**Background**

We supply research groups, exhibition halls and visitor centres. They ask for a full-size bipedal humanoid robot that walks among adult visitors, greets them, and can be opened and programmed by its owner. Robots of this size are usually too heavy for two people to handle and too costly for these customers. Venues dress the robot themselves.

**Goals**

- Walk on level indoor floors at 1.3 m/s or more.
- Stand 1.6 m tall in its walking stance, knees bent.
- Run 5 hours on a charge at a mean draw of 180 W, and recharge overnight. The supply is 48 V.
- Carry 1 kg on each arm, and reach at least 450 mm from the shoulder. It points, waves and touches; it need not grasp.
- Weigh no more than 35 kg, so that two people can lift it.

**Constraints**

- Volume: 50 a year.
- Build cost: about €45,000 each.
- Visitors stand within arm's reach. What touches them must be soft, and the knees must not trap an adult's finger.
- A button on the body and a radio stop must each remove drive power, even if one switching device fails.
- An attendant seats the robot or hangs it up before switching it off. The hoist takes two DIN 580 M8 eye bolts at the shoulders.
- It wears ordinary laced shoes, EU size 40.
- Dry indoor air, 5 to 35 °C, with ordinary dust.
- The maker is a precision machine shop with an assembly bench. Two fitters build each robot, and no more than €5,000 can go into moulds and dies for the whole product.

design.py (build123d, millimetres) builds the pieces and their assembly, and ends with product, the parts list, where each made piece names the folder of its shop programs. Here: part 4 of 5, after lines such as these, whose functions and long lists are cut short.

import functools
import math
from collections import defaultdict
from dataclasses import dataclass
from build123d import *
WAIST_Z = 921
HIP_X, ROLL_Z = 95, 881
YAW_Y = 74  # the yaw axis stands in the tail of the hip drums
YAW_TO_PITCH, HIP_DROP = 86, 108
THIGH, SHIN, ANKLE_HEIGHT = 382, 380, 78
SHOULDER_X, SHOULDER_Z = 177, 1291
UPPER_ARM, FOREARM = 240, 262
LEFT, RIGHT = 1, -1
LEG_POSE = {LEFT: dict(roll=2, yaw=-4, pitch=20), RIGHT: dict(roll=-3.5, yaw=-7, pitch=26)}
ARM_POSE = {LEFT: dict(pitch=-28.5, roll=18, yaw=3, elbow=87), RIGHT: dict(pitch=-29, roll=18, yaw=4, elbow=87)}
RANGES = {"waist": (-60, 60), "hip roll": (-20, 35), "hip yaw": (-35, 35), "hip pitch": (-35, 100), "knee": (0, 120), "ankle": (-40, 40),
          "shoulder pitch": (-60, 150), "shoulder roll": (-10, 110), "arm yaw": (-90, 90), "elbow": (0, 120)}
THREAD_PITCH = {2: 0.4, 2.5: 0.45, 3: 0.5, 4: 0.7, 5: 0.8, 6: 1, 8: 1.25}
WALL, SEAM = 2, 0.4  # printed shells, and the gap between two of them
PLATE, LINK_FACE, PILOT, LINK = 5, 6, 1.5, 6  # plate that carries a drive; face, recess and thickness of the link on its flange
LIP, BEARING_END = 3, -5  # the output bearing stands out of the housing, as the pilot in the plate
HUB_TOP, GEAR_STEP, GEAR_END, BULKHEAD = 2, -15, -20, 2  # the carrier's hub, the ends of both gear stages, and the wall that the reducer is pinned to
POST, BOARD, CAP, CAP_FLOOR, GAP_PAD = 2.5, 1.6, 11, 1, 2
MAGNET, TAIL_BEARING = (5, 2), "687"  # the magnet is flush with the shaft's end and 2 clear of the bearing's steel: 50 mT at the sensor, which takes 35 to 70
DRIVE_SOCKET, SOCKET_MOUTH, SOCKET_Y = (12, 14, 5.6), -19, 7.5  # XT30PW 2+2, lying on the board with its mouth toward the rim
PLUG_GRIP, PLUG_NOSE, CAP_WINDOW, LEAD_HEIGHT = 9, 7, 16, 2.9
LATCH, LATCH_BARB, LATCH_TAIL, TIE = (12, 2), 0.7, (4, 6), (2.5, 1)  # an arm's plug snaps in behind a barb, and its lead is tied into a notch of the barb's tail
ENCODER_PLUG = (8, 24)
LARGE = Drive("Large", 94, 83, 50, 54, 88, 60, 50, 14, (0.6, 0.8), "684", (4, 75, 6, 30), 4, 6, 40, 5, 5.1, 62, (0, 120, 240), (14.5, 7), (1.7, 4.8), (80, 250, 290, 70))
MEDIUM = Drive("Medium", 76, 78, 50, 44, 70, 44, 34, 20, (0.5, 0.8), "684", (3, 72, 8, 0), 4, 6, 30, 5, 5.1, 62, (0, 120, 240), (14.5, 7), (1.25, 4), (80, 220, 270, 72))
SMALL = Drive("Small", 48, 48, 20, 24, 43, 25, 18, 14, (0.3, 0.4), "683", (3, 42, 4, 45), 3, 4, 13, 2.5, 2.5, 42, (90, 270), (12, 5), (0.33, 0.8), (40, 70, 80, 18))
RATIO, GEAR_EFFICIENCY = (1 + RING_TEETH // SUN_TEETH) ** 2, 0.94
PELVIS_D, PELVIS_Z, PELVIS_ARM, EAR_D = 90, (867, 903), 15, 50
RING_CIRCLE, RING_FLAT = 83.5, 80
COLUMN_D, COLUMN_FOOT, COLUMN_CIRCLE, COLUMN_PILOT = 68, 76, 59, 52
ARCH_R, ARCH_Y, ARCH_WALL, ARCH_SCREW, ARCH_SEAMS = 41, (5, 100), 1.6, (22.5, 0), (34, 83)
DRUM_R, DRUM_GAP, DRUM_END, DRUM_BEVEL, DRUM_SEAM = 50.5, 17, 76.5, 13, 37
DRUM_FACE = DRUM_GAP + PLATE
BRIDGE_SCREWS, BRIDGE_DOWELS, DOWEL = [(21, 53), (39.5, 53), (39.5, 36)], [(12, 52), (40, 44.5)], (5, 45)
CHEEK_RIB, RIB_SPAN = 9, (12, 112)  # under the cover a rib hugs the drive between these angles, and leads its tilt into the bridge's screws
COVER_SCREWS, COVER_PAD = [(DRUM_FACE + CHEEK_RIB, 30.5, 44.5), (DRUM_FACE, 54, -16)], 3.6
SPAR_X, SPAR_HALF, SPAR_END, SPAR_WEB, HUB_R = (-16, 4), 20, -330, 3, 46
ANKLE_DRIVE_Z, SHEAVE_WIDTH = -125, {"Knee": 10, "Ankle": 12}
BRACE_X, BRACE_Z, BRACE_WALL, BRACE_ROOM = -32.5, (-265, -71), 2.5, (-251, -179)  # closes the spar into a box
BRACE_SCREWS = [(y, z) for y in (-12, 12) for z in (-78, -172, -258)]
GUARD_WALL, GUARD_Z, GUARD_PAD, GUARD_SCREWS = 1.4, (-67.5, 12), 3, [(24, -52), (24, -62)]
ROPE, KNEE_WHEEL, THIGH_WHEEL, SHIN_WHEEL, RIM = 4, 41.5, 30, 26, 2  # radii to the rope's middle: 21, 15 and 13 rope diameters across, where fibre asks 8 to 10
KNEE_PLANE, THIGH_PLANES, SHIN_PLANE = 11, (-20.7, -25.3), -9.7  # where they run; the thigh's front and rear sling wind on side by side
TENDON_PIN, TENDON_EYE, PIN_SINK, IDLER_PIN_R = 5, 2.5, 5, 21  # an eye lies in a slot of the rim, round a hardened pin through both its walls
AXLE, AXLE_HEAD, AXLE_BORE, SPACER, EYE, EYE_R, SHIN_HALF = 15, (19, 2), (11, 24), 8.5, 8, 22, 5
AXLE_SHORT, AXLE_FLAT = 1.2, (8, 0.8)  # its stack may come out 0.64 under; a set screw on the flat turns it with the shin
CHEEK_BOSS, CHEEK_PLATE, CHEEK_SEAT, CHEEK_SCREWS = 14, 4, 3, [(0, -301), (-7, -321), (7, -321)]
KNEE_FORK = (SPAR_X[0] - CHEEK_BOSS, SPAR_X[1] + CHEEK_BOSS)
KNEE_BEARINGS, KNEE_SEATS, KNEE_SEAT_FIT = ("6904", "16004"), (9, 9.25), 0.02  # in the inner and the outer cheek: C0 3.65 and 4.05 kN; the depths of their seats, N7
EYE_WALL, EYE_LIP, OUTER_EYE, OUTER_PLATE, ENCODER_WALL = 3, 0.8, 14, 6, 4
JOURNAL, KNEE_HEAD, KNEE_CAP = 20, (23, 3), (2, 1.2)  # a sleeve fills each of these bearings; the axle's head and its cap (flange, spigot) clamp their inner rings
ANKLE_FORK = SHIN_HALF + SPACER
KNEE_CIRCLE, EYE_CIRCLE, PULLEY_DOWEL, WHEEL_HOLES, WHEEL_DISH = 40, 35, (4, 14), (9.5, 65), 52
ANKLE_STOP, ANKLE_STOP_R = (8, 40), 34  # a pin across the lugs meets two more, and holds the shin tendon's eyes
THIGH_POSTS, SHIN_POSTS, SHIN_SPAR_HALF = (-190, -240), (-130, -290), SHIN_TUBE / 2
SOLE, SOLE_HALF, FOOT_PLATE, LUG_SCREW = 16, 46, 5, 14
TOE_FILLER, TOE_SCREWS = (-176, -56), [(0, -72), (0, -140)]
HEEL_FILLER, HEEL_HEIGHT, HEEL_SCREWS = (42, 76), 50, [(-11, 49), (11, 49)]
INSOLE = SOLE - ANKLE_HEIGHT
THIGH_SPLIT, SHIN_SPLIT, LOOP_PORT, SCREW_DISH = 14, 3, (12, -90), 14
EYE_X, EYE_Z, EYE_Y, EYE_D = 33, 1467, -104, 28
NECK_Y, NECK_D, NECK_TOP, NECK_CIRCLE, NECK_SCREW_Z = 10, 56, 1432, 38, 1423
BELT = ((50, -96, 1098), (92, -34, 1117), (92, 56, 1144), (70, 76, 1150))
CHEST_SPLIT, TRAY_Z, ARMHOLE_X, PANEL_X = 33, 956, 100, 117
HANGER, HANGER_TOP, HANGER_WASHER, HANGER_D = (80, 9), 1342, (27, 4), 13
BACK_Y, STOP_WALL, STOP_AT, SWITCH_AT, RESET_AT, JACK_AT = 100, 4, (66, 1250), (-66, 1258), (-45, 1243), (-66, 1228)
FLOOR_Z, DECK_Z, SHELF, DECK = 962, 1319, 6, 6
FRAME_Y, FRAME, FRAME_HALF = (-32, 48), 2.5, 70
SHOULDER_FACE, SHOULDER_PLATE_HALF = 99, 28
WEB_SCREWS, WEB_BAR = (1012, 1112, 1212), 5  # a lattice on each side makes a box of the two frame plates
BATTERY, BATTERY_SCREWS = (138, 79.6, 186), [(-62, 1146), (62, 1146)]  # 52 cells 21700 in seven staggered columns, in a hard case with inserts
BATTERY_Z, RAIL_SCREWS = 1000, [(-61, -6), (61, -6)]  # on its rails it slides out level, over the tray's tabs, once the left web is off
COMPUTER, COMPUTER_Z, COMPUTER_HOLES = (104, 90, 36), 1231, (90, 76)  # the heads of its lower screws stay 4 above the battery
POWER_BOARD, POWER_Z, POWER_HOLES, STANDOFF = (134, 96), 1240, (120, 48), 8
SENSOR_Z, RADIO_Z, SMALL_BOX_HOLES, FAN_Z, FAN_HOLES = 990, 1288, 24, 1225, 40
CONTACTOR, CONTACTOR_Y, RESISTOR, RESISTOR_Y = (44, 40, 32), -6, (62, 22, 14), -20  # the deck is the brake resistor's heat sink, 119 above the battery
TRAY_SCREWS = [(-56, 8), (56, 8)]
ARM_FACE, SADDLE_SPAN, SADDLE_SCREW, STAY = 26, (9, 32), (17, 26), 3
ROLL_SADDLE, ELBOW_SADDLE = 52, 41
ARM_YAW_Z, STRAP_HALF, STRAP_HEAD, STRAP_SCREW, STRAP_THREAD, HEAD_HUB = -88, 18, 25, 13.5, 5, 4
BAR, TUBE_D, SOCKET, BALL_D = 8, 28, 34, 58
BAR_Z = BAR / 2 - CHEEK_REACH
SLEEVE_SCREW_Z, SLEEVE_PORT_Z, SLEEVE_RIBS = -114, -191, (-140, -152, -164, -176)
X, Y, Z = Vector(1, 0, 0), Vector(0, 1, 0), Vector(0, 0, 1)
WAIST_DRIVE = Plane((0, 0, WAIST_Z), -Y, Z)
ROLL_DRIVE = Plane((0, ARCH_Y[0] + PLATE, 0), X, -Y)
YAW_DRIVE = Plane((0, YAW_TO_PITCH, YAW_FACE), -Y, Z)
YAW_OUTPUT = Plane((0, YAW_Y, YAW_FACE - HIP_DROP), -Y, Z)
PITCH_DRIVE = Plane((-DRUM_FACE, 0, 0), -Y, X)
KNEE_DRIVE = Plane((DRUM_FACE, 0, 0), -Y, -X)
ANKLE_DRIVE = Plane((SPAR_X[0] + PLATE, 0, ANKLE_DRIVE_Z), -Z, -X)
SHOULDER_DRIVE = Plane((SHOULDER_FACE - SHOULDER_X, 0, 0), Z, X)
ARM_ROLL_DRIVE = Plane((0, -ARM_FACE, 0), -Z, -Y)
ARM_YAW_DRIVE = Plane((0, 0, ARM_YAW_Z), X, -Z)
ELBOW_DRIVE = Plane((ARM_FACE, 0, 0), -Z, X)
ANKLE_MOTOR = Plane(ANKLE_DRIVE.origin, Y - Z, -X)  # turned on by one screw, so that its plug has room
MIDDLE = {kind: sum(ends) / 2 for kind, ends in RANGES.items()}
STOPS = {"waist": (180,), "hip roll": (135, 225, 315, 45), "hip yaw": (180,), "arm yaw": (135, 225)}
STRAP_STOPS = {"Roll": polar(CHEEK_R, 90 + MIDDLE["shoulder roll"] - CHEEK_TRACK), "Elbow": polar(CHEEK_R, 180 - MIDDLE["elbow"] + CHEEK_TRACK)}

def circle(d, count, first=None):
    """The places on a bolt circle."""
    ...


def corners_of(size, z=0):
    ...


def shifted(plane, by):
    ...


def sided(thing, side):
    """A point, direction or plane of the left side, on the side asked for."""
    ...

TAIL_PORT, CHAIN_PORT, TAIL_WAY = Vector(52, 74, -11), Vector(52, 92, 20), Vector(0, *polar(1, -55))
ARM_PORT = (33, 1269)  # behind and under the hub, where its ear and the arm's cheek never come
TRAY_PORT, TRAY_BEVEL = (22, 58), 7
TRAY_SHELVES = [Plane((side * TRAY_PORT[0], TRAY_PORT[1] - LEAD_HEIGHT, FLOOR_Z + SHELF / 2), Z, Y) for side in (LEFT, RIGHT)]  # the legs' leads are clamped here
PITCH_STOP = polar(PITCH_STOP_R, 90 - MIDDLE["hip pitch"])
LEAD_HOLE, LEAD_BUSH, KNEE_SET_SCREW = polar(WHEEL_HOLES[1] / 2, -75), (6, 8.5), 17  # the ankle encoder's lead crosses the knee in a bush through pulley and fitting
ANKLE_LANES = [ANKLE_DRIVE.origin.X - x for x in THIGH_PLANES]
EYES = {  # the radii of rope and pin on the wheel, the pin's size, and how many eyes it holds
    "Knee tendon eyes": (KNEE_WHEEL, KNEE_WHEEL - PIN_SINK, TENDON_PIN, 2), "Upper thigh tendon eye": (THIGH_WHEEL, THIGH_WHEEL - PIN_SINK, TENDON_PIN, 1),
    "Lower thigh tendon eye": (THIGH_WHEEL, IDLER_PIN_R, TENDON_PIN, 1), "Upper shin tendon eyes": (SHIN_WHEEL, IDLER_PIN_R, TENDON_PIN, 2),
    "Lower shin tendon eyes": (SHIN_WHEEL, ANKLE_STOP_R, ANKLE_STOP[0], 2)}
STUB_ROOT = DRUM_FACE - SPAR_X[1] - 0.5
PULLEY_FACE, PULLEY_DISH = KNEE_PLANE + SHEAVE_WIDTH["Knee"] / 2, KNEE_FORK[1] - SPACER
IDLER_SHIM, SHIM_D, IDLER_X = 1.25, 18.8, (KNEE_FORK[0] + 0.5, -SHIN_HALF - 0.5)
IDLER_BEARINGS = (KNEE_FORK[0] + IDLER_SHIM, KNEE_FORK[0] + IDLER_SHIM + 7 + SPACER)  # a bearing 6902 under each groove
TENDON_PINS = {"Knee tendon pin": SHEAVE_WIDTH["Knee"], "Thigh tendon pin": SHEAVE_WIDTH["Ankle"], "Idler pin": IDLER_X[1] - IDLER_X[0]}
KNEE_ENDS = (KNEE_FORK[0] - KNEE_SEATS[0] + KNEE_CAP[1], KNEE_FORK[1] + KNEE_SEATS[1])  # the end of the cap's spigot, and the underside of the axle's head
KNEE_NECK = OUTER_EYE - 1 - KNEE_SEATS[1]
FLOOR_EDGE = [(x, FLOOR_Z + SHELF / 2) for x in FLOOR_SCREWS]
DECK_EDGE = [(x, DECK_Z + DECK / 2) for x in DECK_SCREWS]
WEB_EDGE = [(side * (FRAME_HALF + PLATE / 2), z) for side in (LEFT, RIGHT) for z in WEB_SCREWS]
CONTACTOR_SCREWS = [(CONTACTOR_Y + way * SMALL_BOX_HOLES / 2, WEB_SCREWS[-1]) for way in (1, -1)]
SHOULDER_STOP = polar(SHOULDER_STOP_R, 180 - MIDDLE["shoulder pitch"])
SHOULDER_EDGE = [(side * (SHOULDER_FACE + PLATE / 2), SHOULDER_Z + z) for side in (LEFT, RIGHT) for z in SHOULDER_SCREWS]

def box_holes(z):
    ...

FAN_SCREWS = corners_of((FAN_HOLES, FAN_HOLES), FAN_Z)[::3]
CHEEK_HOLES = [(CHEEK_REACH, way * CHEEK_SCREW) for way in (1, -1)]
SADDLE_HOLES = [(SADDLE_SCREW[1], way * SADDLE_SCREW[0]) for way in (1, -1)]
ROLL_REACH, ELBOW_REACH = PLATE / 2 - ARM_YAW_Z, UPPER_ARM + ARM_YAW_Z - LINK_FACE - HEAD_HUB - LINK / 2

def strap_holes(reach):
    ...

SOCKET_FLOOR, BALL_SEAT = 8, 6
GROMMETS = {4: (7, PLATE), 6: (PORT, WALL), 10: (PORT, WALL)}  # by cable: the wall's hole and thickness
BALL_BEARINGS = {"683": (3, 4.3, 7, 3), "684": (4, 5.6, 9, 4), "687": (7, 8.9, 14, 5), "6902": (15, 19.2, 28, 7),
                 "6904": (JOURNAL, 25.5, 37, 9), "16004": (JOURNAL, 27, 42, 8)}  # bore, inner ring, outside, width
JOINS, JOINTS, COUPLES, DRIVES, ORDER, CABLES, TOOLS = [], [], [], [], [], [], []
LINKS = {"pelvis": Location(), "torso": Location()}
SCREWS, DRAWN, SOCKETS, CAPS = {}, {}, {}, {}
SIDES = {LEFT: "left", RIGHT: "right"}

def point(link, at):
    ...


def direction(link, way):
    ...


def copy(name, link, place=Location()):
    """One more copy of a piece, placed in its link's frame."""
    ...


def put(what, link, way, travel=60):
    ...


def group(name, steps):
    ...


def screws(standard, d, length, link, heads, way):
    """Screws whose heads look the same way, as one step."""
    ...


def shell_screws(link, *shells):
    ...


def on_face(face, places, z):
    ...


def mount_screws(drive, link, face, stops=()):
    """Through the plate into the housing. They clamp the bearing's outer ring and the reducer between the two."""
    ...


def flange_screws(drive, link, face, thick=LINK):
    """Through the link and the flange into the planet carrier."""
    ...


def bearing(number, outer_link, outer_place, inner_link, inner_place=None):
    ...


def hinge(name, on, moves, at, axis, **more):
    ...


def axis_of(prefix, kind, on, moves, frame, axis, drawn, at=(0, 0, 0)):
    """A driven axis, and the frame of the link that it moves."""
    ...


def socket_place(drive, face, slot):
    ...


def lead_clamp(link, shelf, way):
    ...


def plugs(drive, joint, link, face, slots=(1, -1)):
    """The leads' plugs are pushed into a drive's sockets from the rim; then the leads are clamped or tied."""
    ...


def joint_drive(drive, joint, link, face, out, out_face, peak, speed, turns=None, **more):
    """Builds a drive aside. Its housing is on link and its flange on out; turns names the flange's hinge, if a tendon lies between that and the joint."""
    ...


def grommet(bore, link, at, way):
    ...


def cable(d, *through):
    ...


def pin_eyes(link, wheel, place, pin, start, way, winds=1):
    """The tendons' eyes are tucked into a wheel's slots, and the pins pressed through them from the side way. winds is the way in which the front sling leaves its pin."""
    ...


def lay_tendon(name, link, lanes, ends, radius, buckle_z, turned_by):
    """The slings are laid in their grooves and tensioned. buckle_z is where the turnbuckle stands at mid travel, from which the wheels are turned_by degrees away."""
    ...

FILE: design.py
def build_leg(side):
    n, pose = SIDES[side] + " ", LEG_POSE[side]
    roll, hip, thigh, shin, foot, sheave, capstan, idler = (n + name for name in ("roll housing", "hip", "thigh", "shin", "foot", "knee sheave", "ankle sheave", "knee idler"))
    out, turn = X * side, Rot(Z=90 - 90 * side)
    axis_of(n, "hip roll", "pelvis", roll, Pos(side * HIP_X, 0, ROLL_Z) * Rot(Y=-side * pose["roll"]), -Y * side, pose["roll"], ROLL_DRIVE.origin)
    axis_of(n, "hip yaw", roll, hip, LINKS[roll] * Pos(Y=YAW_Y) * Rot(Z=side * pose["yaw"]) * Pos(0, -YAW_TO_PITCH, -HIP_DROP), Z * side, pose["yaw"], YAW_DRIVE.origin)
    axis_of(n, "hip pitch", hip, thigh, LINKS[hip] * Rot(X=-pose["pitch"]), -X, pose["pitch"])
    knee_frame, lean = LINKS[thigh] * Pos(Z=-THIGH), math.radians(pose["roll"])
    ankle_z = ANKLE_HEIGHT * math.cos(lean) + SOLE_HALF * abs(math.sin(lean))
    ankle = math.degrees(math.acos((knee_frame.position.Z - ankle_z) / (SHIN * math.cos(lean))))
    level = math.degrees(math.asin(direction(hip, Y).Z))
    knee = pose["pitch"] + ankle - level
    axis_of(n, "knee", thigh, shin, knee_frame * Rot(X=knee), X, knee)
    axis_of(n, "ankle", shin, foot, LINKS[shin] * Pos(Z=-SHIN) * Rot(X=-ankle), -X, ankle)
    roll_face, yaw_face, yaw_out, pitch_face, knee_face, ankle_face = (sided(p, side) for p in (ROLL_DRIVE, YAW_DRIVE, YAW_OUTPUT, PITCH_DRIVE, KNEE_DRIVE, ANKLE_MOTOR))

    def across(x, z=0, way=1, x_dir=Z):
        return Plane((side * x, 0, z), x_dir, out * way)

    # at mid travel a pin with two eyes lies in the middle of its wrap, and the ankle sheave's pins lie where the slings run on
    off_middle, tendon_off = knee - MIDDLE["knee"], knee - ankle - MIDDLE["knee"]
    LINKS[sheave] = LINKS[thigh] * across(DRUM_FACE, 0, -1).location * Rot(Z=-side * off_middle)
    LINKS[capstan] = LINKS[thigh] * across(ANKLE_DRIVE.origin.X, ANKLE_DRIVE_Z, -1, -Y).location * Rot(Z=-side * tendon_off)
    LINKS[idler] = LINKS[shin] * across(0).location * Rot(Z=-side * ankle)
    hinge(sheave, thigh, sheave, (0, 0, DRUM_FACE - KNEE_PLANE), -Z * side)
    hinge(idler, shin, idler, (0, 0, IDLER_BEARINGS[0] + 3.5), -Z * side)
    hinge(capstan, thigh, capstan, (0, 0, ANKLE_LANES[0]), Z * side)

    # foot
    plate = copy("Foot plate", foot)
    lug_faces = [across(way * ANKLE_FORK, 0, way) for way in (-1, 1)]
    lugs = [copy("Ankle lug", foot, face) for face in lug_faces]
    ankle_rings = [bearing("6902", foot, face, shin, shifted(face, -Z * SHIN)) for face in lug_faces]
    ankle_pulley = copy("Ankle pulley", foot, across(0))
    pulley_dowels = [copy("Pulley dowel", foot, shifted(across(0), at)) for at in on_face(lug_faces[0], circle(EYE_CIRCLE, 2, 0), EYE)]
    stop_pin = copy("Ankle stop pin", foot, across(-ANKLE_STOP[1] / 2, -ANKLE_STOP_R))
    JOINS.extend([dowel, lugs[0], "press"] for dowel in (*pulley_dowels, stop_pin))
    inner_lug = group(n + "inner lug", [{"put": [lugs[0]]}, put(ankle_rings[0], foot, out, 12), put(pulley_dowels, foot, out, 12), put(ankle_pulley, foot, out, 12),
                                        screws("ISO10642", 3, 14, foot, on_face(lug_faces[0], circle(EYE_CIRCLE, 4), EYE), -out),
                                        put(copy("Axle spacer", shin, across(-ANKLE_FORK, -SHIN)), shin, out, 15)])
    outer_lug = group(n + "outer lug", [{"put": [lugs[1]]}, put(ankle_rings[1], foot, -out, 12)])
    whole_foot = group(foot, [{"put": [plate]}, put(inner_lug, foot, Z), put(outer_lug, foot, Z),
                              screws("ISO10642", 5, 16, foot, [(x, y, INSOLE) for x, y in corners_of((2 * ANKLE_FORK + EYE, 2 * LUG_SCREW))], -Z)])

    def pin(name, link, z, shin_z, ends, way, cap="Axle cap", thick=4, neck=0, screw=8):
        """An axle through a fork, with its cap at one end, its set screw in the shin, and its magnet and encoder at the other end."""
        tail, head = ends[::way]
        top = head + neck * way
        shaft, holder = (copy(piece, shin, across(x, shin_z, way, -Y)) for piece, x in ((name, head), ("Magnet holder", top)))
        magnet = copy("Encoder magnet", shin, across(top + way, shin_z, way))
        JOINS.extend([[holder, shaft, "glue"], [magnet, holder, "glue"]])
        eye = across(top + way, z, way)
        return [put(shaft, shin, out * way, 80), put(copy(cap, shin, across(tail, shin_z, -way)), shin, -out * way, 10),
                screws("ISO10642", 5, 16, shin, [across(tail - thick * way, shin_z).origin], -out * way), screws("ISO4026", 4, 6, shin, [(0, AXLE_FLAT[1] - AXLE / 2 - 6, shin_z)], -Y),
                put(holder, shin, out * way, 10), put(magnet, shin, out * way, 10),
                put(copy("Joint encoder", link, eye), link, out * way, 15), screws("ISO4762", 2.5, screw, link, on_face(eye, circle(EYE_CIRCLE, 2, 90), 2), out * way)]

    # shin
    pulley_face = Plane(across(0).location * Rot(Z=-side * MIDDLE["knee"]))
    knee_pulley, tube = copy("Knee pulley", shin, pulley_face), copy("Shin spar", shin)
    fittings = [copy(f"{n}knee fitting".capitalize(), shin), copy("Ankle fitting", shin, Pos(Z=-SHIN))]
    bush = copy("Lead bush", shin, shifted(across(0), (0, *LEAD_HOLE)))
    JOINS.extend([[bush, knee_pulley, "glue"], *[[fitting, tube, "glue"] for fitting in fittings]])
    lower_leg = group(shin, [{"put": [tube]}, put(fittings[0], shin, Z, 40), put(fittings[1], shin, -Z, 40), put(knee_pulley, shin, out, 20), put(bush, shin, out, 25),
                             screws("ISO10642", 4, 14, shin, on_face(across(0), circle(KNEE_CIRCLE, 6, 0), PULLEY_DISH), out), put(copy("Axle spacer", shin, across(PULLEY_DISH)), shin, out, 15), put(whole_foot, foot, -Z),
                             put(copy("Axle spacer", shin, across(SHIN_HALF, -SHIN)), foot, Y, 30),
                             *pin("Ankle axle", foot, 0, -SHIN, (-ANKLE_FORK - 7, ANKLE_FORK + 7), -1)])

    # knee and thigh
    idler_wheel = copy("Knee idler", idler)
    idler_rings = [bearing("6902", idler, Pos(Z=x), shin, across(x)) for x in IDLER_BEARINGS]
    whole_idler = group(idler, [{"put": [idler_wheel]}, put(idler_rings[0], idler, Z, 25), put(copy("Axle spacer", shin, across(IDLER_BEARINGS[1] - SPACER)), idler, Z, 20), put(idler_rings[1], idler, Z, 25),
                                put(copy("Idler shim", shin, across(-SHIN_HALF - IDLER_SHIM)), idler, Z, 12),
                                *pin_eyes(idler, idler_wheel, Plane.XY, "Idler pin", IDLER_X[0], -1, -side)])
    spar, ankle_sheave, knee_sheave = copy("Thigh spar", thigh, turn), copy("Ankle sheave", capstan), copy("Knee sheave", sheave)
    hub_rings = [copy("Needle bearing cup", thigh, across(SPAR_X[1], 0, -1)), copy("Needle bearing ring", sheave, Pos(Z=STUB_ROOT))]
    steps = [{"put": [spar]}, put(hub_rings[0], thigh, out, 25),
             put(joint_drive(MEDIUM, n + "ankle", thigh, ankle_face, capstan, Plane.XY, 55, 690, capstan, **{"with": n + "knee"}), thigh, out, 40), mount_screws(MEDIUM, thigh, ankle_face),
             put(ankle_sheave, capstan, Z, 15), flange_screws(MEDIUM, capstan, Plane.XY, 10), *plugs(MEDIUM, n + "ankle", thigh, ankle_face, [side])]
    for name, x, way, number, depth in zip(("Inner knee cheek", "Knee cheek"), KNEE_FORK, (-1, 1), KNEE_BEARINGS, KNEE_SEATS):
        which, shoulder = n + ("outer" if way > 0 else "inner"), x + way * (depth - BALL_BEARINGS[number][3])
        cheek, sleeve = copy(name, thigh, across(x, -THIGH, way)), copy("Knee sleeve", shin, across(shoulder, 0, way))
        rings = bearing(number, thigh, across(shoulder, -THIGH, way), shin, across(shoulder, 0, way))
        JOINS.extend([[rings[0], cheek, "press"], [rings[1], sleeve, "press"]])
        sleeved = group(f"{which} knee bearing", [{"put": [sleeve]}, put(rings, thigh, out * way, 12)])
        steps += [put(group(f"{which} knee cheek", [{"put": [cheek]}, put(sleeved, thigh, -out * way, 20)]), thigh, out * way, 30),
                  screws("ISO10642", 4, 25, thigh, [(side * (x + way * CHEEK_SEAT), y, z) for y, z in CHEEK_SCREWS], out * way)]
    JOINS.extend([[hub_rings[0], spar, "press"], [hub_rings[1], knee_sheave, "press"], *[[rings[0], idler_wheel, "press"] for rings in idler_rings],
                  *[[rings[0], lug, "press"] for rings, lug in zip(ankle_rings, lugs)]])
    steps += [{"put": [whole_idler], "path": [direction(thigh, out * 2), direction(thigh, -Y * 60)]}, put(lower_leg, thigh, -Z, 80),
              *pin("Knee axle", thigh, -THIGH, 0, KNEE_ENDS, 1, "Knee axle cap", sum(KNEE_CAP), KNEE_NECK, screw=6)]
    upper_rope, laid = lay_tendon("Thigh tendon", thigh, [side * x for x in THIGH_PLANES], (ANKLE_DRIVE_Z, -THIGH), THIGH_WHEEL, -256, tendon_off)
    lower_rope, more = lay_tendon("Shin tendon", shin, [side * SHIN_PLANE], (0, -SHIN), SHIN_WHEEL, -170, -ankle)
    heel_eyes = copy("Lower shin tendon eyes", foot, across(SHIN_PLANE, x_dir=-Z))
    JOINS.append([heel_eyes, stop_pin, "linked"])
    steps += [*pin_eyes(capstan, ankle_sheave, Plane.XY, "Thigh tendon pin", LINK_FACE, 1, -side), {"put": [heel_eyes], "in_place": "threaded"}, put(stop_pin, foot, out, 45)]
    collar = copy("Thigh collar", thigh)
    lifted = {"aside": {collar: direction(thigh, Z * 10)}}
    steps += [*laid, *more, put(copy("Thigh brace", thigh, turn), thigh, -out, 30), screws("ISO10642", 5, 25, thigh, [(side * BRACE_X, y, z) for y, z in BRACE_SCREWS], -out), put(collar, thigh, Z, 180)]

    # hip block
    inner_cheek, outer_cheek = ("Right hip cheek", "Left hip cheek")[::side]
    inner_drum = group(n + "inner drum", [{"put": [copy(inner_cheek, hip)]}, put(joint_drive(LARGE, n + "hip pitch", hip, pitch_face, thigh, pitch_face, 80, 800), hip, -out, 20),
                                          mount_screws(LARGE, hip, pitch_face), screws("ISO4762", 4, 6, hip, [(-side * DRUM_GAP, *PITCH_STOP)], out)])
    # the knee's slings are pinned to the sheave on the bench, and hang from it while its stub slides into the hub
    whole_sheave = group(sheave, [{"put": [knee_sheave]}, put(hub_rings[1], sheave, Z, 15), *pin_eyes(sheave, knee_sheave, Plane.XY, "Knee tendon pin", LINK_FACE, 1)])
    outer_drum = group(n + "outer drum", [{"put": [copy(outer_cheek, hip)]},
                                          put(joint_drive(LARGE, n + "knee", hip, knee_face, sheave, Plane.XY, 90, 690, sheave, **{"with": n + "hip pitch"}), hip, out, 20), mount_screws(LARGE, hip, knee_face),
                                          put(whole_sheave, sheave, Z, 15), flange_screws(LARGE, sheave, Plane.XY)])
    knee_rope, laid = lay_tendon("Knee tendon", thigh, [side * KNEE_PLANE], (0, -THIGH), KNEE_WHEEL, -215, off_middle)
    laid[:0] = pin_eyes(shin, knee_pulley, pulley_face, "Knee tendon pin", PULLEY_FACE - TENDON_PINS["Knee tendon pin"], 1)
    for way, name in ((-side, "Left rope guard"), (side, "Right rope guard")):
        laid += [put(copy(name, thigh, turn), thigh, Y * way, 47), screws("ISO4762", 3, 8, thigh, [(side * (SPAR_X[1] + GUARD_PAD), way * y, z) for y, z in GUARD_SCREWS], out)]
    # the knee's motor also turns with the hip's pitch, and the ankle's with the knee; each couple names one joint
    COUPLES[:0] = [{"follows": sheave, "drive": n + "knee", "between": [knee_sheave, knee_pulley], "belt": knee_rope},
                   {"follows": idler, "drive": n + "ankle", "between": [idler_wheel, ankle_pulley], "belt": lower_rope},
                   {"follows": capstan, "drive": idler, "between": [ankle_sheave, idler_wheel], "belt": upper_rope}]
    bridge_block = copy("Hip bridge", hip)
    bridge = group(n + "hip bridge", [{"put": [bridge_block]}, put(joint_drive(MEDIUM, n + "hip yaw", hip, yaw_face, roll, yaw_out, 35, 690), hip, -Z, 45), mount_screws(MEDIUM, hip, yaw_face, STOPS["hip yaw"])])
    dowels = [copy("Hip dowel", hip, Plane((-DOWEL[1] / 2, y, z), Y, X)) for y, z in BRIDGE_DOWELS]
    JOINS.extend([dowel, bridge_block, "press"] for dowel in dowels)
    steps += [put(inner_drum, hip, -out, 30), flange_screws(LARGE, thigh, pitch_face), put(outer_drum, hip, out, 40), *laid, put(bridge, hip, Y, 80), put(dowels, hip, out, 50),
              *[screws("ISO4762", 5, 25, hip, [(way * (DRUM_FACE + CHEEK_RIB), y, z) for y, z in BRIDGE_SCREWS], X * way) for way in (LEFT, RIGHT)],
              *plugs(MEDIUM, n + "hip yaw", hip, yaw_face), *plugs(LARGE, n + "hip pitch", hip, pitch_face, [-side]), *plugs(LARGE, n + "knee", hip, knee_face)]
    for way, name in ((LEFT, "Left drum cover"), (RIGHT, "Right drum cover")):
        steps += [put(copy(name, hip), hip, X * way, 70), screws("ISO4762", 3, 8, hip, [(way * (x + COVER_PAD), y, z) for x, y, z in COVER_SCREWS], X * way), grommet(6, hip, sided(CHAIN_PORT, way), Y)]
    steps.append(grommet(10, hip, sided(TAIL_PORT, side), TAIL_WAY))

    # roll housing and shells
    ear = shifted(roll_face, (side * HIP_X, 0, ROLL_Z))
    steps += [put(copy("Roll bracket", roll), roll, Z, 20), flange_screws(MEDIUM, roll, yaw_out),
              put(joint_drive(MEDIUM, n + "hip roll", roll, roll_face, "pelvis", ear, 60, 690), roll, Y, 110), mount_screws(MEDIUM, roll, roll_face, STOPS["hip roll"]),
              *plugs(MEDIUM, n + "hip roll", roll, roll_face), put(copy(f"{n}roll cover".capitalize(), roll), roll, Z, 90),
              *[screws("ISO7380", 3, 6, roll, [(way * ARCH_R, *ARCH_SCREW)], X * way) for way in (LEFT, RIGHT)], put(copy("Roll lid", roll), roll, Y, 30), *shell_screws(roll, "Roll cover"),
              {"put": [copy(f"{n}knee back".capitalize(), thigh)], "path": [direction(thigh, Y * 24), direction(thigh, Y * 50 + Z * 70)]},
              put(copy("Knee cover", thigh), thigh, -Y, 90), {**put(copy("Thigh back", thigh), thigh, Y, 80), **lifted},
              screws("ISO4762", 3, 8, thigh, [(0, SPAR_HALF + 3, z) for z in THIGH_POSTS], Y),
              {"put": [copy("Thigh front", thigh)], "path": [direction(thigh, Z * 9), direction(thigh, -Y * 100)], **lifted},
              *shell_screws(thigh, "Thigh back", "Thigh front", "Knee cover"), grommet(10, thigh, (side * 59, *LOOP_PORT), out),
              put(copy("Shin back", shin), shin, Y, 70), screws("ISO4762", 3, 8, shin, [(0, SHIN_SPAR_HALF + 3, z) for z in SHIN_POSTS], Y),
              put(copy("Shin front", shin), shin, -Y, 45), *shell_screws(shin, "Shin front", "Shin back"), put(copy("Toe filler", foot), foot, -Y), put(copy("Heel filler", foot), foot, Y),
              screws("TAPPING", 2.9, 9.5, foot, [(x, y, INSOLE + 3) for x, y in TOE_SCREWS + HEEL_SCREWS], -Z)]
    shoe = [copy("Shoe", foot), copy("Shoe lacing", foot)]  # canvas on a rubber sole, pulled over the two fillers and then tied
    return [put(group(n + "leg", steps), "pelvis", Y, 30), flange_screws(MEDIUM, "pelvis", ear, PELVIS_ARM), {"put": shoe, "in_place": "tied"}]

def build_arm(side):
    """Gives the steps that set the shoulder plate with its drive in the torso, and those that hang the arm on it."""
    n, pose = SIDES[side] + " ", ARM_POSE[side]
    shoulder, arm, lower, forearm = (n + name for name in ("shoulder", "upper arm", "elbow housing", "forearm"))
    out, centre = X * side, Vector(side * SHOULDER_X, 0, SHOULDER_Z)
    pitch_face, roll_face, yaw_face, elbow_face = (sided(p, side) for p in (SHOULDER_DRIVE, ARM_ROLL_DRIVE, ARM_YAW_DRIVE, ELBOW_DRIVE))
    axis_of(n, "shoulder pitch", "torso", shoulder, Pos(centre) * Rot(X=-pose["pitch"]), -X, pose["pitch"], pitch_face.origin)
    axis_of(n, "shoulder roll", shoulder, arm, LINKS[shoulder] * Rot(Y=-side * pose["roll"]), -Y * side, pose["roll"])
    axis_of(n, "arm yaw", arm, lower, LINKS[arm] * Rot(Z=side * pose["yaw"]), Z * side, pose["yaw"], yaw_face.origin)
    axis_of(n, "elbow", lower, forearm, LINKS[lower] * Pos(Z=-UPPER_ARM) * Rot(X=-pose["elbow"]), -X, pose["elbow"])
    over, seated, elbow_seat = Rot(Y=90 - 90 * side), shifted(pitch_face, centre), shifted(elbow_face, -Z * UPPER_ARM)
    mount = group(n + "shoulder plate", [{"put": [copy("Shoulder plate", "torso", Pos(Z=SHOULDER_Z) * over)]}, grommet(4, "torso", (side * (SHOULDER_FACE + PLATE), *ARM_PORT), out),
                                         put(joint_drive(SMALL, n + "shoulder pitch", "torso", seated, shoulder, pitch_face, 18, 570), "torso", -out, 20), mount_screws(SMALL, "torso", seated),
                                         screws("ISO4762", 3, 8, "torso", [(side * (SHOULDER_FACE + PLATE), SHOULDER_STOP[0], SHOULDER_Z + SHOULDER_STOP[1])], out)])
    mounting = [put(mount, "torso", out, 70), *plugs(SMALL, n + "shoulder pitch", "torso", seated)]

    def sides(kind, link, face, reach, length):
        """The steps that screw a strap and its stay to their cross plate, and those that set the saddle between them."""
        back = Plane(face.origin - face.z_dir * length, face.x_dir, -face.z_dir)

        def fasten(holes, thread):
            return [screws("ISO10642", 3, PLATE + thread, link, on_face(face, holes, PLATE), face.z_dir), screws("ISO10642", 3, STAY + thread, link, on_face(back, holes, STAY), back.z_dir)]

        return ([put(copy(f"{kind} strap", link, face), link, face.z_dir, 20), put(copy(f"{kind} stay", link, back), link, back.z_dir, 20), *fasten(strap_holes(reach), STRAP_THREAD), stop(kind, link, face)],
                [put(copy(f"{kind} saddle", link, face), link, -face.x_dir), *fasten(SADDLE_HOLES, 7)])

    def stop(kind, link, face):
        x, y = STRAP_STOPS[kind]
        return screws("ISO4762", 3, PLATE - 1, link, on_face(face, [(x, side * y * (1 if kind == "Elbow" else -1))], PLATE), face.z_dir)

    def cheek(link, face):
        return [put(copy("Arm cheek", link, face), link, -face.x_dir, 30), screws("ISO10642", 4, 12, link, on_face(face, CHEEK_HOLES, LINK_FACE + LINK), face.z_dir)]

    roll_out = Plane(roll_face.origin, -out, roll_face.z_dir)
    roll_sides, roll_saddle = sides("Roll", arm, roll_face, ROLL_REACH, ROLL_SADDLE)
    elbow_sides, elbow_saddle = sides("Elbow", lower, Plane(elbow_seat.origin, Z, out), ELBOW_REACH, ELBOW_SADDLE)
    down = Plane((0, 0, BAR_Z - BAR), X, -Z)
    socket, tube, ball = copy("Forearm socket", forearm, down), copy("Forearm tube", forearm, down.offset(SOCKET_FLOOR)), copy("Ball hand", forearm, Pos(Z=-FOREARM))
    pad = copy("Forearm pad", forearm, down)
    JOINS.extend([[tube, socket, "glue"], [pad, tube, "glue"], [ball, tube, "glue"]])
    TOOLS.append({"on": ball, "at": point(forearm, (0, 0, -FOREARM)), "payload_kg": 1})
    hand = group(forearm, [{"put": [copy("Elbow bar", forearm, Rot(Z=90 - 90 * side))]}, *cheek(forearm, elbow_face), put(socket, forearm, -Z), screws("ISO10642", 4, 16, forearm, [(x, 0, BAR_Z) for x in (-8, 8)], Z),
                           put(tube, forearm, -Z), put(pad, forearm, -Z, 200), put(ball, forearm, -Z)])
    elbow_frame = group(lower, [{"put": [copy("Arm head", lower, Plane(yaw_face.origin, Y * side, -Z))]}, *elbow_sides,
                                put(copy("Arm sleeve", lower, Rot(Z=90 - 90 * side)), lower, Z, 120),
                                screws("ISO7380", 3, 6, lower, [(side * (ARM_FACE + PLATE + 2), 0, SLEEVE_SCREW_Z)], out),
                                screws("ISO7380", 3, 6, lower, [(side * (ARM_FACE - ELBOW_SADDLE - STAY - 2), 0, SLEEVE_SCREW_Z)], -out)])
    head_face = Plane(yaw_face.origin, Y * side, -Z)
    whole = group(n + "arm", [{"put": [copy("Arm foot", arm, yaw_face)]}, put(joint_drive(SMALL, n + "arm yaw", arm, yaw_face, lower, head_face, 9, 570), arm, Z, 20), mount_screws(SMALL, arm, yaw_face, STOPS["arm yaw"]),
                              *roll_sides, *roll_saddle, put(joint_drive(SMALL, n + "shoulder roll", arm, roll_face, shoulder, roll_out, 18, 570), arm, Y, 75), mount_screws(SMALL, arm, roll_face),
                              put(elbow_frame, lower, -Z, 20), {**flange_screws(SMALL, lower, head_face, LINK + HEAD_HUB), "travel": 200}, *elbow_saddle,
                              put(joint_drive(SMALL, n + "elbow", lower, elbow_seat, forearm, elbow_face, 9, 570), lower, -out, 75), mount_screws(SMALL, lower, elbow_seat),
                              put(hand, forearm, out, 20), flange_screws(SMALL, forearm, elbow_face)])
    return mounting, [put(copy("Shoulder hub", shoulder, over), shoulder, out, 30), {**flange_screws(SMALL, shoulder, pitch_face), "travel": 60}, *cheek(shoulder, roll_out),
                      put(whole, shoulder, Y, 20), flange_screws(SMALL, shoulder, roll_out), *plugs(SMALL, n + "shoulder roll", arm, roll_face),
                      *plugs(SMALL, n + "arm yaw", arm, yaw_face), *plugs(SMALL, n + "elbow", lower, elbow_seat, [-side])]


def build_head():
    t = "torso"
    face = copy("Face mask", t)
    eyes = [copy("Eye camera", t, Plane((side * EYE_X, EYE_Y, EYE_Z), X, -Y)) for side in SIDES]
    nuts = [copy("Camera nut", t, Plane((side * EYE_X, EYE_Y + 4, EYE_Z), X, Y)) for side in SIDES]
    return [put(copy("Skull", t), t, Z, 80), *[screws("ISO4762", 3, 8, t, [(side * (NECK_D / 2 + 4), NECK_Y, NECK_SCREW_Z)], X * side) for side in SIDES],
            put(group("face", [{"put": [face]}, put(eyes, t, -Y, 45), put(nuts, t, Y, 20)]), t, -Y, 90), *shell_screws(t, "Face mask")]


def build_torso():
    t = "torso"
    front, rear = FRAME_Y[0] - FRAME, FRAME_Y[1] + FRAME
    arms = [build_arm(side) for side in SIDES]

    def facing(y, way, x=0, z=0):
        return Plane((x, y, z), X * -way, Y * way)

    def through(places, y, way, length=8):
        return screws("ISO7380", 3, length, t, [(x, y, z) for x, z in places], Y * way)

    rear_frame, posts = copy("Rear frame", t, facing(rear, -1)), corners_of(POWER_HOLES, POWER_Z)
    standoffs = [copy("Standoff", t, facing(rear, -1, x, z)) for x, z in posts]
    JOINS.extend([standoff, rear_frame, "press"] for standoff in standoffs)
    rear_wall = group("rear frame", [{"put": [rear_frame]}, put(standoffs, t, Y, 12), put(copy("Fan", t, facing(rear, 1, 0, FAN_Z)), t, Y, 20), through(FAN_SCREWS, FRAME_Y[1], -1),
                                     put(copy("Radio", t, facing(rear, 1, 0, RADIO_Z)), t, Y, 20), through(box_holes(RADIO_Z), FRAME_Y[1], -1),
                                     put(copy("Power board", t, facing(rear - STANDOFF, -1, 0, POWER_Z)), t, -Y, 20), through(posts, rear - STANDOFF - BOARD, -1, 6)])
    front_wall = group("front frame", [{"put": [copy("Front frame", t, facing(FRAME_Y[0], -1))]},
                                       put(copy("Computer", t, facing(front, -1, 0, COMPUTER_Z)), t, -Y, 20), through(corners_of(COMPUTER_HOLES, COMPUTER_Z), FRAME_Y[0], 1),
                                       put(copy("Inertial sensor", t, facing(front, -1, 0, SENSOR_Z)), t, -Y, 20),
                                       screws("ISO10642", 3, 8, t, [(x, FRAME_Y[0], z) for x, z in box_holes(SENSOR_Z)], Y)])
    deck_plate, hangers = copy("Torso deck", t), [(side * HANGER[0], HANGER[1]) for side in SIDES]
    sleeves = [copy("Hanger sleeve", t, Pos(*at, DECK_Z)) for at in hangers]
    JOINS.extend([sleeve, deck_plate, "press"] for sleeve in sleeves)
    right_web = group("right web", [{"put": [copy("Side web", t, Pos(X=-FRAME_HALF - PLATE))]}, put(copy("Contactor", t, Plane((-FRAME_HALF, CONTACTOR_Y, WEB_SCREWS[-1]), Y, X)), t, X, 20),
                                    screws("ISO7380", 3, 10, t, [(-FRAME_HALF - PLATE, y, z) for y, z in CONTACTOR_SCREWS], -X)])
    deck = group("deck", [{"put": [deck_plate]}, put(sleeves, t, -Z, 30), put(copy("Neck post", t, Pos(0, NECK_Y, DECK_Z + DECK)), t, Z, 20),
                          screws("ISO10642", 4, 12, t, [(x, NECK_Y + y, DECK_Z) for x, y in circle(NECK_CIRCLE, 4)], -Z), put(copy("Brake resistor", t, Plane((0, RESISTOR_Y, DECK_Z), X, -Z)), t, -Z, 20),
                          screws("ISO7380", 3, 10, t, [(x, y, DECK_Z + DECK) for x, y in box_holes(RESISTOR_Y)], Z)])
    chest, badge = copy("Chest", t), copy("Badge", t)
    JOINS.append([badge, chest, "glue"])
    fittings = (("Stop button", STOP_AT), ("Power button", SWITCH_AT), ("Reset button", RESET_AT), ("Charge socket", JACK_AT))
    back = group("back", [{"put": [copy("Back", t)]}, put([copy(name, t, facing(BACK_Y, 1, *at)) for name, at in fittings], t, Y, 35),
                          put([copy("Button nut", t, facing(BACK_Y - (STOP_WALL if at == STOP_AT else WALL), -1, *at)) for _, at in fittings], t, -Y, 30)])
    door, web, edges = WEB_EDGE[:len(WEB_SCREWS)], WEB_EDGE[len(WEB_SCREWS):], DECK_EDGE + SHOULDER_EDGE
    floor = group("torso floor", [{"put": [copy("Torso floor", t)]}, put(front_wall, t, -Y, 20), through(FLOOR_EDGE, front, -1), put(copy("Tray", t), t, -Z),
                                  screws("ISO4762", 3, 8, t, [(x, y, FLOOR_Z - 3) for x, y in TRAY_SCREWS], -Z)])
    clamps = [step for shelf in TRAY_SHELVES for step in lead_clamp(t, shelf, Z)]
    return [put(copy("Waist column", t, Pos(Z=WAIST_Z)), t, Z, 20), flange_screws(MEDIUM, t, WAIST_DRIVE),
            put(floor, t, Z, 30),
            screws("ISO10642", 4, 12, t, [(x, y, FLOOR_Z + SHELF) for x, y in circle(COLUMN_CIRCLE, 6, 0)], Z),
            put(copy("Battery rails", t), t, Z, 40), screws("ISO4762", 3, 8, t, [(x, y, FLOOR_Z + SHELF + 3) for x, y in RAIL_SCREWS], Z),
            put(rear_wall, t, Z, 50), {**through(FLOOR_EDGE, rear, 1), "travel": 35}, *clamps, *[step for mounting, _ in arms for step in mounting], put(right_web, t, -X, 70), put(deck, t, Z, 30),
            through(edges, rear, 1), through(edges, front, -1), through(web, rear, 1), through(web, front, -1), put(copy("Yoke", t), t, Z, 230),
            put([copy("Hanger washer", t, Pos(*at, HANGER_TOP - HANGER_WASHER[1])) for at in hangers], t, Z, 25), screws("ISO4762", 8, 16, t, [(*at, HANGER_TOP) for at in hangers], Z),
            put(copy("Battery", t, Pos(Z=BATTERY_Z)), t, X, 200), put(copy("Side web", t, Pos(X=FRAME_HALF)), t, X, 20), through(BATTERY_SCREWS + door, rear, 1), through(BATTERY_SCREWS + door, front, -1),
            put(back, t, Y, 80), put(copy("Belly back", t), t, Y, 70), put(copy("Belly front", t), t, -Y, 130), *shell_screws(t, "Belly front", "Belly back"),
            put(group("chest", [{"put": [chest]}, put(badge, t, -Y, 10)]), t, (Vector(BELT[1]) - Vector(BELT[2])).normalized(), 150), *shell_screws(t, "Chest", "Back"),
            *[step for _, steps in arms for step in steps], *build_head()]


def build_robot():
    axis_of("", "waist", "pelvis", "torso", Location(), Z, 0, WAIST_DRIVE.origin)
    p = "pelvis"
    pelvis = copy("Pelvis", p)
    waist = group("waist", [{"put": [copy("Waist ring", p, Pos(Z=WAIST_Z))]}, put(joint_drive(MEDIUM, "waist", p, WAIST_DRIVE, "torso", WAIST_DRIVE, 30, 340), p, -Z, 35), mount_screws(MEDIUM, p, WAIST_DRIVE, STOPS["waist"])])
    steps = [{"put": [pelvis]}, put(waist, p, Z), screws("ISO4762", 3, 45, p, [(x, y, PELVIS_Z[0]) for x, y in circle(RING_CIRCLE, 6, 0)], -Z), *plugs(MEDIUM, "waist", p, WAIST_DRIVE)]
    steps += build_leg(LEFT) + build_leg(RIGHT) + build_torso()
    ORDER.extend(steps)


build_robot()

# A hip has its whole inward range only when the other has gone outward with it, as in a side step or a turn on the spot; else the legs meet
for each, kind in ((side, kind) for side in SIDES for kind in ("hip roll", "hip yaw")):
    other = f"{SIDES[-each]} {kind}"
    next(j for j in JOINTS if j["name"] == f"{SIDES[each]} {kind}")["after"] = {other: RANGES[kind][1] - DRAWN[other]}


def lead_end(drive, link, face, slot):
    """A lead runs straight from the back of its plug through the clamp or the tie."""
    held = LATCH_TAIL[1] if drive is SMALL else 10
    return [(link, socket_place(drive, face, slot).from_local_coords((-PLUG_GRIP - run, 0, -LEAD_HEIGHT)), -face.x_dir) for run in (0, held)]


def into(end):
    return [(link, at, -way) for link, at, way in end[::-1]]


POWER_FACE = FRAME_Y[1] + FRAME - STANDOFF - BOARD
OUTLETS = {"battery": (0, -41), "contactor": (14, -12), "left hip": (56, -8), "right hip": (-56, -8), "left knee": (56, 12), "right knee": (-56, 12), "left arm": (26, 30), "right arm": (-26, 30),
           "stop": (42, 42), "radio": (28, 42), "fan": (-58, 42), "computer": (8, 42), "checks": (-17, 42), "switch": (-34, 42), "coil": (-46, 42), "reset": (52, 42), "thermal switch": (52, 35),
           "charge": (-34, -40), "brake": (30, -40)}


def outlet(name, aside=0):
    x, z = OUTLETS[name]
    if name.endswith(("hip", "knee")):  # these sockets lie at the board's sides, and face outward
        return "torso", (math.copysign(POWER_BOARD[0] / 2, x), POWER_FACE - 3, POWER_Z + z), X * math.copysign(1, x)
    return "torso", Vector(x, POWER_FACE - 1, POWER_Z + z) + (Z if name == "contactor" else X) * aside, -Y


def wire_leg(side):
    n = SIDES[side] + " "
    t, p, roll, hip, thigh, shin, foot = "torso", "pelvis", *(n + name for name in ("roll housing", "hip", "thigh", "shin", "foot"))

    def via(link, at, way):
        return link, sided(at, side), sided(way, side)

    def plug(drive, link, face, slot):
        return lead_end(drive, link, sided(face, side), slot * side)

    def feed(name, lane):
        x, y = TRAY_PORT[0] + lane * SOCKET_Y, TRAY_PORT[1]
        return [outlet(n + name), via(t, (91 + 4 * lane, 42, 1214 + 6 * lane), (0, 0.3, -1)), via(t, (70 + 5 * lane, y, 1166), (-1, 0, -1)), via(t, (x, y, 1070), -Z), via(t, (x, y, 952), -Z)]

    upper = feed("hip", -1)
    if side == LEFT:
        bow = [via(p, (14, 78, 923), (0, 1, -0.4)), via(p, (2, 103, 892), (-0.4, 0, -1)), via(p, (-SOCKET_Y, 76, 861), (0, -1, -0.2))]  # slack for the waist's whole turn
        cable(6, *upper, *bow, *into(plug(MEDIUM, p, WAIST_DRIVE, -1)))
        upper = [*plug(MEDIUM, p, WAIST_DRIVE, 1), via(p, (6, 106, 858), Y), via(p, (9, 128, 879), Z), via(p, (16, 106, 899), (0.3, -1, 0))]
    else:
        upper += [via(p, (13, 96, 924), Y), via(p, (12, 122, 902), -Z), via(p, (20, 96, 880), (0.3, -1, 0))]
    cable(6, *upper, *into(plug(MEDIUM, roll, ROLL_DRIVE, 1)))
    cable(6, *plug(MEDIUM, roll, ROLL_DRIVE, -1), via(roll, (-62, 90, -16), (0, 1, -0.3)), via(roll, (-20, 150, -66), (0.7, 0.2, -1)), *into(plug(MEDIUM, hip, YAW_DRIVE, 1)))
    inner_port = sided(CHAIN_PORT, RIGHT)
    cable(6, *plug(MEDIUM, hip, YAW_DRIVE, -1), via(hip, (-32, 146, 2), -X), via(hip, (-54, 122, 12), (0, -1, 0.4)), via(hip, inner_port, -Y), *into(plug(LARGE, hip, PITCH_DRIVE, -1)))
    cable(6, *feed("knee", 1), via(p, (44, 96, 920), (0.6, 1, -0.3)), via(roll, (-4, 136, 0), (1, 0.5, -1)), via(roll, (30, 146, -52), (0.4, -0.4, -1)),
          via(hip, CHAIN_PORT, -Y), *into(plug(LARGE, hip, KNEE_DRIVE, 1)))
    loop = [via(hip, TAIL_PORT - TAIL_WAY * 4, TAIL_WAY), via(hip, TAIL_PORT + TAIL_WAY * 8, TAIL_WAY), via(hip, (92, 128, -80), (0.8, 0, -1)), via(thigh, (112, 52, -80), (0, -1, -0.3)),
            via(thigh, (68, *LOOP_PORT), -X), via(thigh, (54, *LOOP_PORT), -X)]
    cable(6, *plug(LARGE, hip, KNEE_DRIVE, -1), loop[0])
    cable(10, *loop)
    cable(6, loop[-1], via(thigh, (22, -8, -78), (-0.6, -1, 0.1)), via(thigh, (16, -40, -76), (0.3, -1, -0.1)), via(thigh, (34, -46, -86), (1, 0.4, -0.6)), *into(plug(MEDIUM, thigh, ANKLE_MOTOR, 1)))
    board = sided(ANKLE_MOTOR, side).offset(MEDIUM.end - POST - BOARD - 1.5)
    start = (thigh, board.from_local_coords((ENCODER_PLUG[0], ENCODER_PLUG[1] + 3)), board.y_dir)
    by = 50 * math.copysign(1, board.y_dir.Y)
    encoder = KNEE_FORK[1] + OUTER_EYE + 4
    cable(2.5, start, (thigh, start[1] + board.y_dir * 14 + Y * by / 6 - Z * 13, -Z), via(thigh, (30, by / 2, -190), -Z), via(thigh, (24, 2, -270), -Z), via(thigh, (25, -4, -305), -Z),
          via(thigh, (encoder, -8, 24 - THIGH), -Z), via(thigh, (encoder, -8, 9 - THIGH), -Z))
    cable(2.5, via(thigh, (encoder, 9, -9 - THIGH), (0.2, 1, -1)), via(shin, (PULLEY_FACE + 12, *LEAD_HOLE), -X), via(shin, (0, *LEAD_HOLE), -X),
          via(shin, (-8.5, 11, -43), (0, 0.3, -1)), via(shin, (-8.5, 17, -72), -Z), via(shin, (-8.5, 17, 70 - SHIN), -Z), via(shin, (-17, 20, 28 - SHIN), (-0.2, 0.3, -1)), via(foot, (-24, 29, -4), (-0.1, 0, -1)),
          via(foot, (-ANKLE_FORK - EYE - 4, 9, -9), Z - Y))


def wire_arm(side):
    n = SIDES[side] + " "
    t, arm, lower = "torso", n + "upper arm", n + "elbow housing"
    pitch_face, elbow_face = shifted(SHOULDER_DRIVE, (SHOULDER_X, 0, SHOULDER_Z)), shifted(ELBOW_DRIVE, -Z * UPPER_ARM)

    def via(link, at, way):
        return link, sided(at, side), sided(way, side)

    def plug(link, face, slot):
        return lead_end(SMALL, link, sided(face, side), slot * side)

    cable(4, outlet(n + "arm"), via(t, (24, 16, 1259), (0, -0.5, -1)), via(t, (38, 9, 1244), (1, -0.2, 0)), *into(plug(t, pitch_face, -1)))
    cable(4, *plug(t, pitch_face, 1), via(t, (66, -2, 1241), (1, 0.6, 0)), via(t, (79, 20, 1258), (0.3, 1, 1)), via(t, (SHOULDER_FACE - 2, *ARM_PORT), X), via(t, (PANEL_X - 2, *ARM_PORT), X),
          via(arm, (4, 72, -6), (1, 0.3, 0.3)), via(arm, (33, 54, 28), (-0.1, -0.5, 1)), via(arm, (17, 32, 48), (-0.9, -1, 0)), *into(plug(arm, ARM_ROLL_DRIVE, 1)))
    cable(4, *plug(arm, ARM_ROLL_DRIVE, -1), via(arm, (-9, 36, 48), (-0.2, 1, 0)), via(arm, (-14, 50, 33), (-0.2, 0, -1)), via(arm, (-48, 28, -40), (-0.4, -1, -0.4)), *into(plug(arm, ARM_YAW_DRIVE, -1)))
    cable(4, *plug(arm, ARM_YAW_DRIVE, 1), via(arm, (-48, -20, -49), (0, -1, -0.8)), via(arm, (-14, -40, -84), (0.5, 0, -1)), via(lower, (6, -40, -150), (0.3, 0, -1)),
          via(lower, (36, -28, -192), (1, 0.5, -0.2)), via(lower, (50, -12, SLEEVE_PORT_Z), Y), via(lower, (36, 0, SLEEVE_PORT_Z), -X), via(lower, (8, 0, SLEEVE_PORT_Z + 6), (-1, 0, 0.2)),
          via(lower, (-10, -1, SLEEVE_PORT_Z + 5), (-1, -0.2, -0.4)), *into(plug(lower, elbow_face, -1)))


def wire_torso():
    t, front, rear = "torso", FRAME_Y[0] - FRAME, FRAME_Y[1] + FRAME
    over, pack, coil = POWER_Z + POWER_BOARD[1] / 2 + 5, BATTERY_Z + BATTERY[2], CONTACTOR[2] - FRAME_HALF
    for aside in (-3.6, 3.6):
        cable(4.5, outlet("battery", aside), (t, (aside, 6, pack), -Z))
        cable(4.5, outlet("contactor", aside), (t, (coil, CONTACTOR_Y, WEB_SCREWS[-1] + 3 * aside), -X))
    cable(3, outlet("coil"), (t, (-34, 4, 1272), (0.5, -1, -1)), (t, (-22, -4, 1240), -Z), (t, (coil, 4, WEB_SCREWS[-1] + 14), -X))
    cable(3, (t, (20, -16, pack), Z), (t, (20, front, pack + 18), -Y))
    for name, (x, z), deep, lane in (("stop", STOP_AT, 26, 62), ("switch", SWITCH_AT, 26, -62), ("charge", JACK_AT, 13, -56)):
        cable(3, outlet(name), (t, (lane * 0.7, 28, over - 6), Z), (t, (lane, FRAME_Y[1], over), Y), (t, (lane, 60, over - 14), -Z), (t, (x, BACK_Y - deep, z), Y))
    cable(3, outlet("radio"), (t, (36, 28, over - 2), Z + X), (t, (48, FRAME_Y[1], over), Y), (t, (25, rear + 8, RADIO_Z), -X))
    cable(3, outlet("reset"), (t, (64, 28, over - 2), Z + X), (t, (74, FRAME_Y[1], over), Y), (t, (40, 70, 1280), -X), (t, (-28, 64, 1264), (-1, -0.3, -0.5)), (t, (RESET_AT[0], BACK_Y - 26, RESET_AT[1]), Y))
    cable(2.5, outlet("fan"), (t, (-66, 30, over - 4), Z - X), (t, (-72, FRAME_Y[1], over), Y), (t, (-70, rear + 4, 1268), -Z), (t, (-25, rear + 4, FAN_Z + 12), X))
    for name, lane in (("brake", -4), ("thermal switch", 4)):
        cable(3, outlet(name), (t, (38 + lane / 2, 14, 1268 + 2 * lane), -Y + Z / 4), (t, (42, RESISTOR_Y + lane, 1300), Z), (t, (RESISTOR[0] / 2, RESISTOR_Y + lane, DECK_Z - RESISTOR[2] / 2), -X))
    cable(5, outlet("checks"), (t, (-20, front, COMPUTER_Z + 20), -Y))
    cable(5, outlet("computer"), (t, (4, front, COMPUTER_Z + 20), -Y))
    cable(3, (t, (0, front - 6, COMPUTER_Z - COMPUTER[1] / 2), -Z), (t, (0, front - 6, SENSOR_Z + 12), -Z))
    for side in SIDES:
        cable(3.5, (t, (side * 12, front, COMPUTER_Z + 36), Y), (t, (side * 4, NECK_Y, DECK_Z - 10), Z), (t, (side * 4, NECK_Y, NECK_TOP + 4), Z), (t, (side * EYE_X, EYE_Y + 18, EYE_Z), -Y))


wire_torso()
for each in SIDES:
    wire_leg(each)
    wire_arm(each)


# ======== What is made and what is bought

BLACK, SILVER = "#1b1b1d anodised aluminium", "aluminium"
ALLOY, STRONG_ALLOY = "aluminium 6061-T6", "aluminium 7075-T6"


def made(material, finish, *names):
    return {name: {"folder": name.lower().replace(" ", "_"), "material": material, "finish": finish} for name in names}


def threads(d, places, start, end):
    return [{"male": False, "d": d, "pitch": THREAD_PITCH[d], "from": [x, y, start], "to": [x, y, end]} for x, y in places]


def barrel(d, length):
    return [{"male": True, "d": d, "pitch": 1, "from": [0, 0, 0], "to": [0, 0, -length]}]


def drive_pieces(drive):
    size, (bearing_g, reducer_g, stator_g, rotor_g) = drive.name, drive.grams
    roller = {"bought": f"sealed crossed-roller bearing {drive.bore} x {drive.bearing} x {LIP - BEARING_END}", "material": "steel", "finish": "steel", "grams": bearing_g / 2}
    reducer = {"bought": f"two-stage planetary reducer {RATIO}:1, case-hardened, modules {drive.modules[0]} and {drive.modules[1]}, with a knurled sun shank, {drive.reducer} x {HUB_TOP - GEAR_END}", "material": "steel", "finish": "steel"}
    motor = {"bought": f"frameless motor {drive.stator} x {drive.stack} with winding thermistor, 48 V, {drive.motor[0]} N m rated, {drive.motor[1]} N m peak", "material": "steel"}
    hub_threads = threads(drive.screw, circle(drive.output_circle, drive.screws), HUB_TOP, BEARING_END)
    return {**made(ALLOY, SILVER if drive is SMALL else BLACK, f"{size} housing"), **made(STRONG_ALLOY, SILVER, f"{size} flange", f"{size} rotor shaft"), **made(ALLOY, SILVER, f"{size} end shield"),
            f"{size} output bearing outer": roller, f"{size} output bearing inner": roller,
            f"{size} ring gear": {**reducer, "grams": round(0.35 * reducer_g)},
            f"{size} planet carrier": {**reducer, "grams": round(0.65 * reducer_g) - 4, "threads": hub_threads}, f"{size} sun gear": {**reducer, "grams": 4},
            f"{size} stator": {**motor, "finish": "copper", "grams": stator_g}, f"{size} rotor": {**motor, "finish": "blackened steel", "grams": rotor_g}}


def unit(bought, grams, finish="black plastic", material="plastic", **more):
    return {"bought": bought, "grams": grams, "finish": finish, "material": material, **more}


PIECES = {
    **made("PA12", "#e6e6e4 paint", "Chest", "Back", "Belly front", "Belly back"), **made("PA12", "#e4e1d4 paint", "Thigh front", "Thigh back"),
    **made("PA12", "#1b1b1d paint", "Face mask", "Skull", "Yoke", "Badge", "Tray", "Left roll cover", "Right roll cover", "Roll lid", "Left drum cover", "Right drum cover", "Thigh collar", "Knee cover", "Left knee back", "Right knee back",
           "Shin front", "Shin back", "Arm sleeve"),
    **made("PA12", "black plastic", "Toe filler", "Heel filler", "Leg drive cap", "Lead clamp", "Lead bush", "Left rope guard", "Right rope guard", "Battery rails"), **made("PA12", "#b9bcc0 paint", "Arm drive cap"),
    **made(STRONG_ALLOY, BLACK, "Pelvis", "Roll bracket", "Hip bridge", "Left hip cheek", "Right hip cheek", "Thigh spar", "Knee cheek", "Left knee fitting", "Right knee fitting", "Ankle fitting", "Ankle lug", "Foot plate",
           "Inner knee cheek", "Knee sleeve", "Knee sheave", "Knee pulley", "Ankle sheave", "Knee idler", "Ankle pulley", "Shoulder hub", "Arm cheek", "Elbow bar"),
    **made(ALLOY, BLACK, "Waist column", "Neck post", "Roll strap", "Roll stay", "Elbow strap", "Elbow stay", "Arm foot", "Arm head", "Forearm socket", "Hanger sleeve", "Hanger washer", "Shin spar", "Thigh brace"),
    **made(ALLOY, SILVER, "Waist ring", "Roll saddle", "Elbow saddle", "Torso floor", "Torso deck", "Shoulder plate", "Front frame", "Rear frame", "Side web", "Axle spacer", "Axle cap", "Magnet holder"),
    **made("alloy steel 42CrMo4", "blackened steel", "Knee axle", "Knee axle cap", "Ankle axle"), **made("steel DC01", "blackened steel", "Idler shim"), **made("foam", "black rubber", "Ball hand"),
    **made("FR4", "green plastic", "Leg driver board", "Arm driver board", "Power board"),
    **drive_pieces(LARGE), **drive_pieces(MEDIUM), **drive_pieces(SMALL),
    **{name: {"bought": standard, "finish": "blackened steel"} for name, standard in SCREWS.items()},
    **{f"Bearing {number} {part}": {"bought": f"BEARING {number}"} for number in BALL_BEARINGS if number not in (TAIL_BEARING, *KNEE_BEARINGS) for part in ("inner", "outer")},
    **{f"Bearing 6904 {part}": unit("sealed ball bearing 6904-2RS, 20 x 37 x 9", grams, "steel", "steel") for part, grams in (("inner", 13), ("outer", 24))},
    **{f"Bearing 16004 {part}": unit("sealed ball bearing 16004-2RS, 20 x 42 x 8", grams, "steel", "steel") for part, grams in (("inner", 16), ("outer", 34))},
    **{f"Bearing {TAIL_BEARING} {part}": unit(f"shielded ball bearing {TAIL_BEARING}ZZ, 7 x 14 x 5", grams, "steel", "steel") for part, grams in (("inner", 1), ("outer", 2))},
    **{f"{name} tendon": unit(f"{name.lower()} tendon, endless-wound and pre-stretched slings of LCP fibre rope 4 mm in a braided cover, 14000 N at the eyes", grams, "#d9d2b8 fabric", "cord")
       for name, grams in (("Knee", 13), ("Thigh", 12), ("Shin", 12))},

    **{name: unit("served eye of an LCP fibre rope sling, supplied as its end", count * 0.4, "#d9d2b8 fabric", "cord") for name, (*_, count) in EYES.items()},
    **{name: unit(f"hardened dowel pin ISO 8734 {TENDON_PIN} m6 x {length:g}", round(0.154 * length, 1), "steel", "steel") for name, length in TENDON_PINS.items()},
    "Needle bearing cup": unit("drawn cup needle roller bearing HK1812, greased", 13, "steel", "steel"), "Needle bearing ring": unit("hardened inner ring LR15x18x12.5", 7, "steel", "steel"),
    **{f"Grommet {bore}": unit(f"slit rubber cable grommet {bore} x {d} x {wall}", 0.5, "black rubber", "rubber") for bore, (d, wall) in GROMMETS.items()},
    "Turnbuckle": unit("M5 jaw-and-jaw turnbuckle of quenched and tempered steel with lock nuts, 13000 N", 15, "steel", "steel"),
    "Encoder magnet": {"bought": "MAGNET 5x2"},  # magnetised across its diameter
    "Standoff": {"bought": "STANDOFF M3x8"},
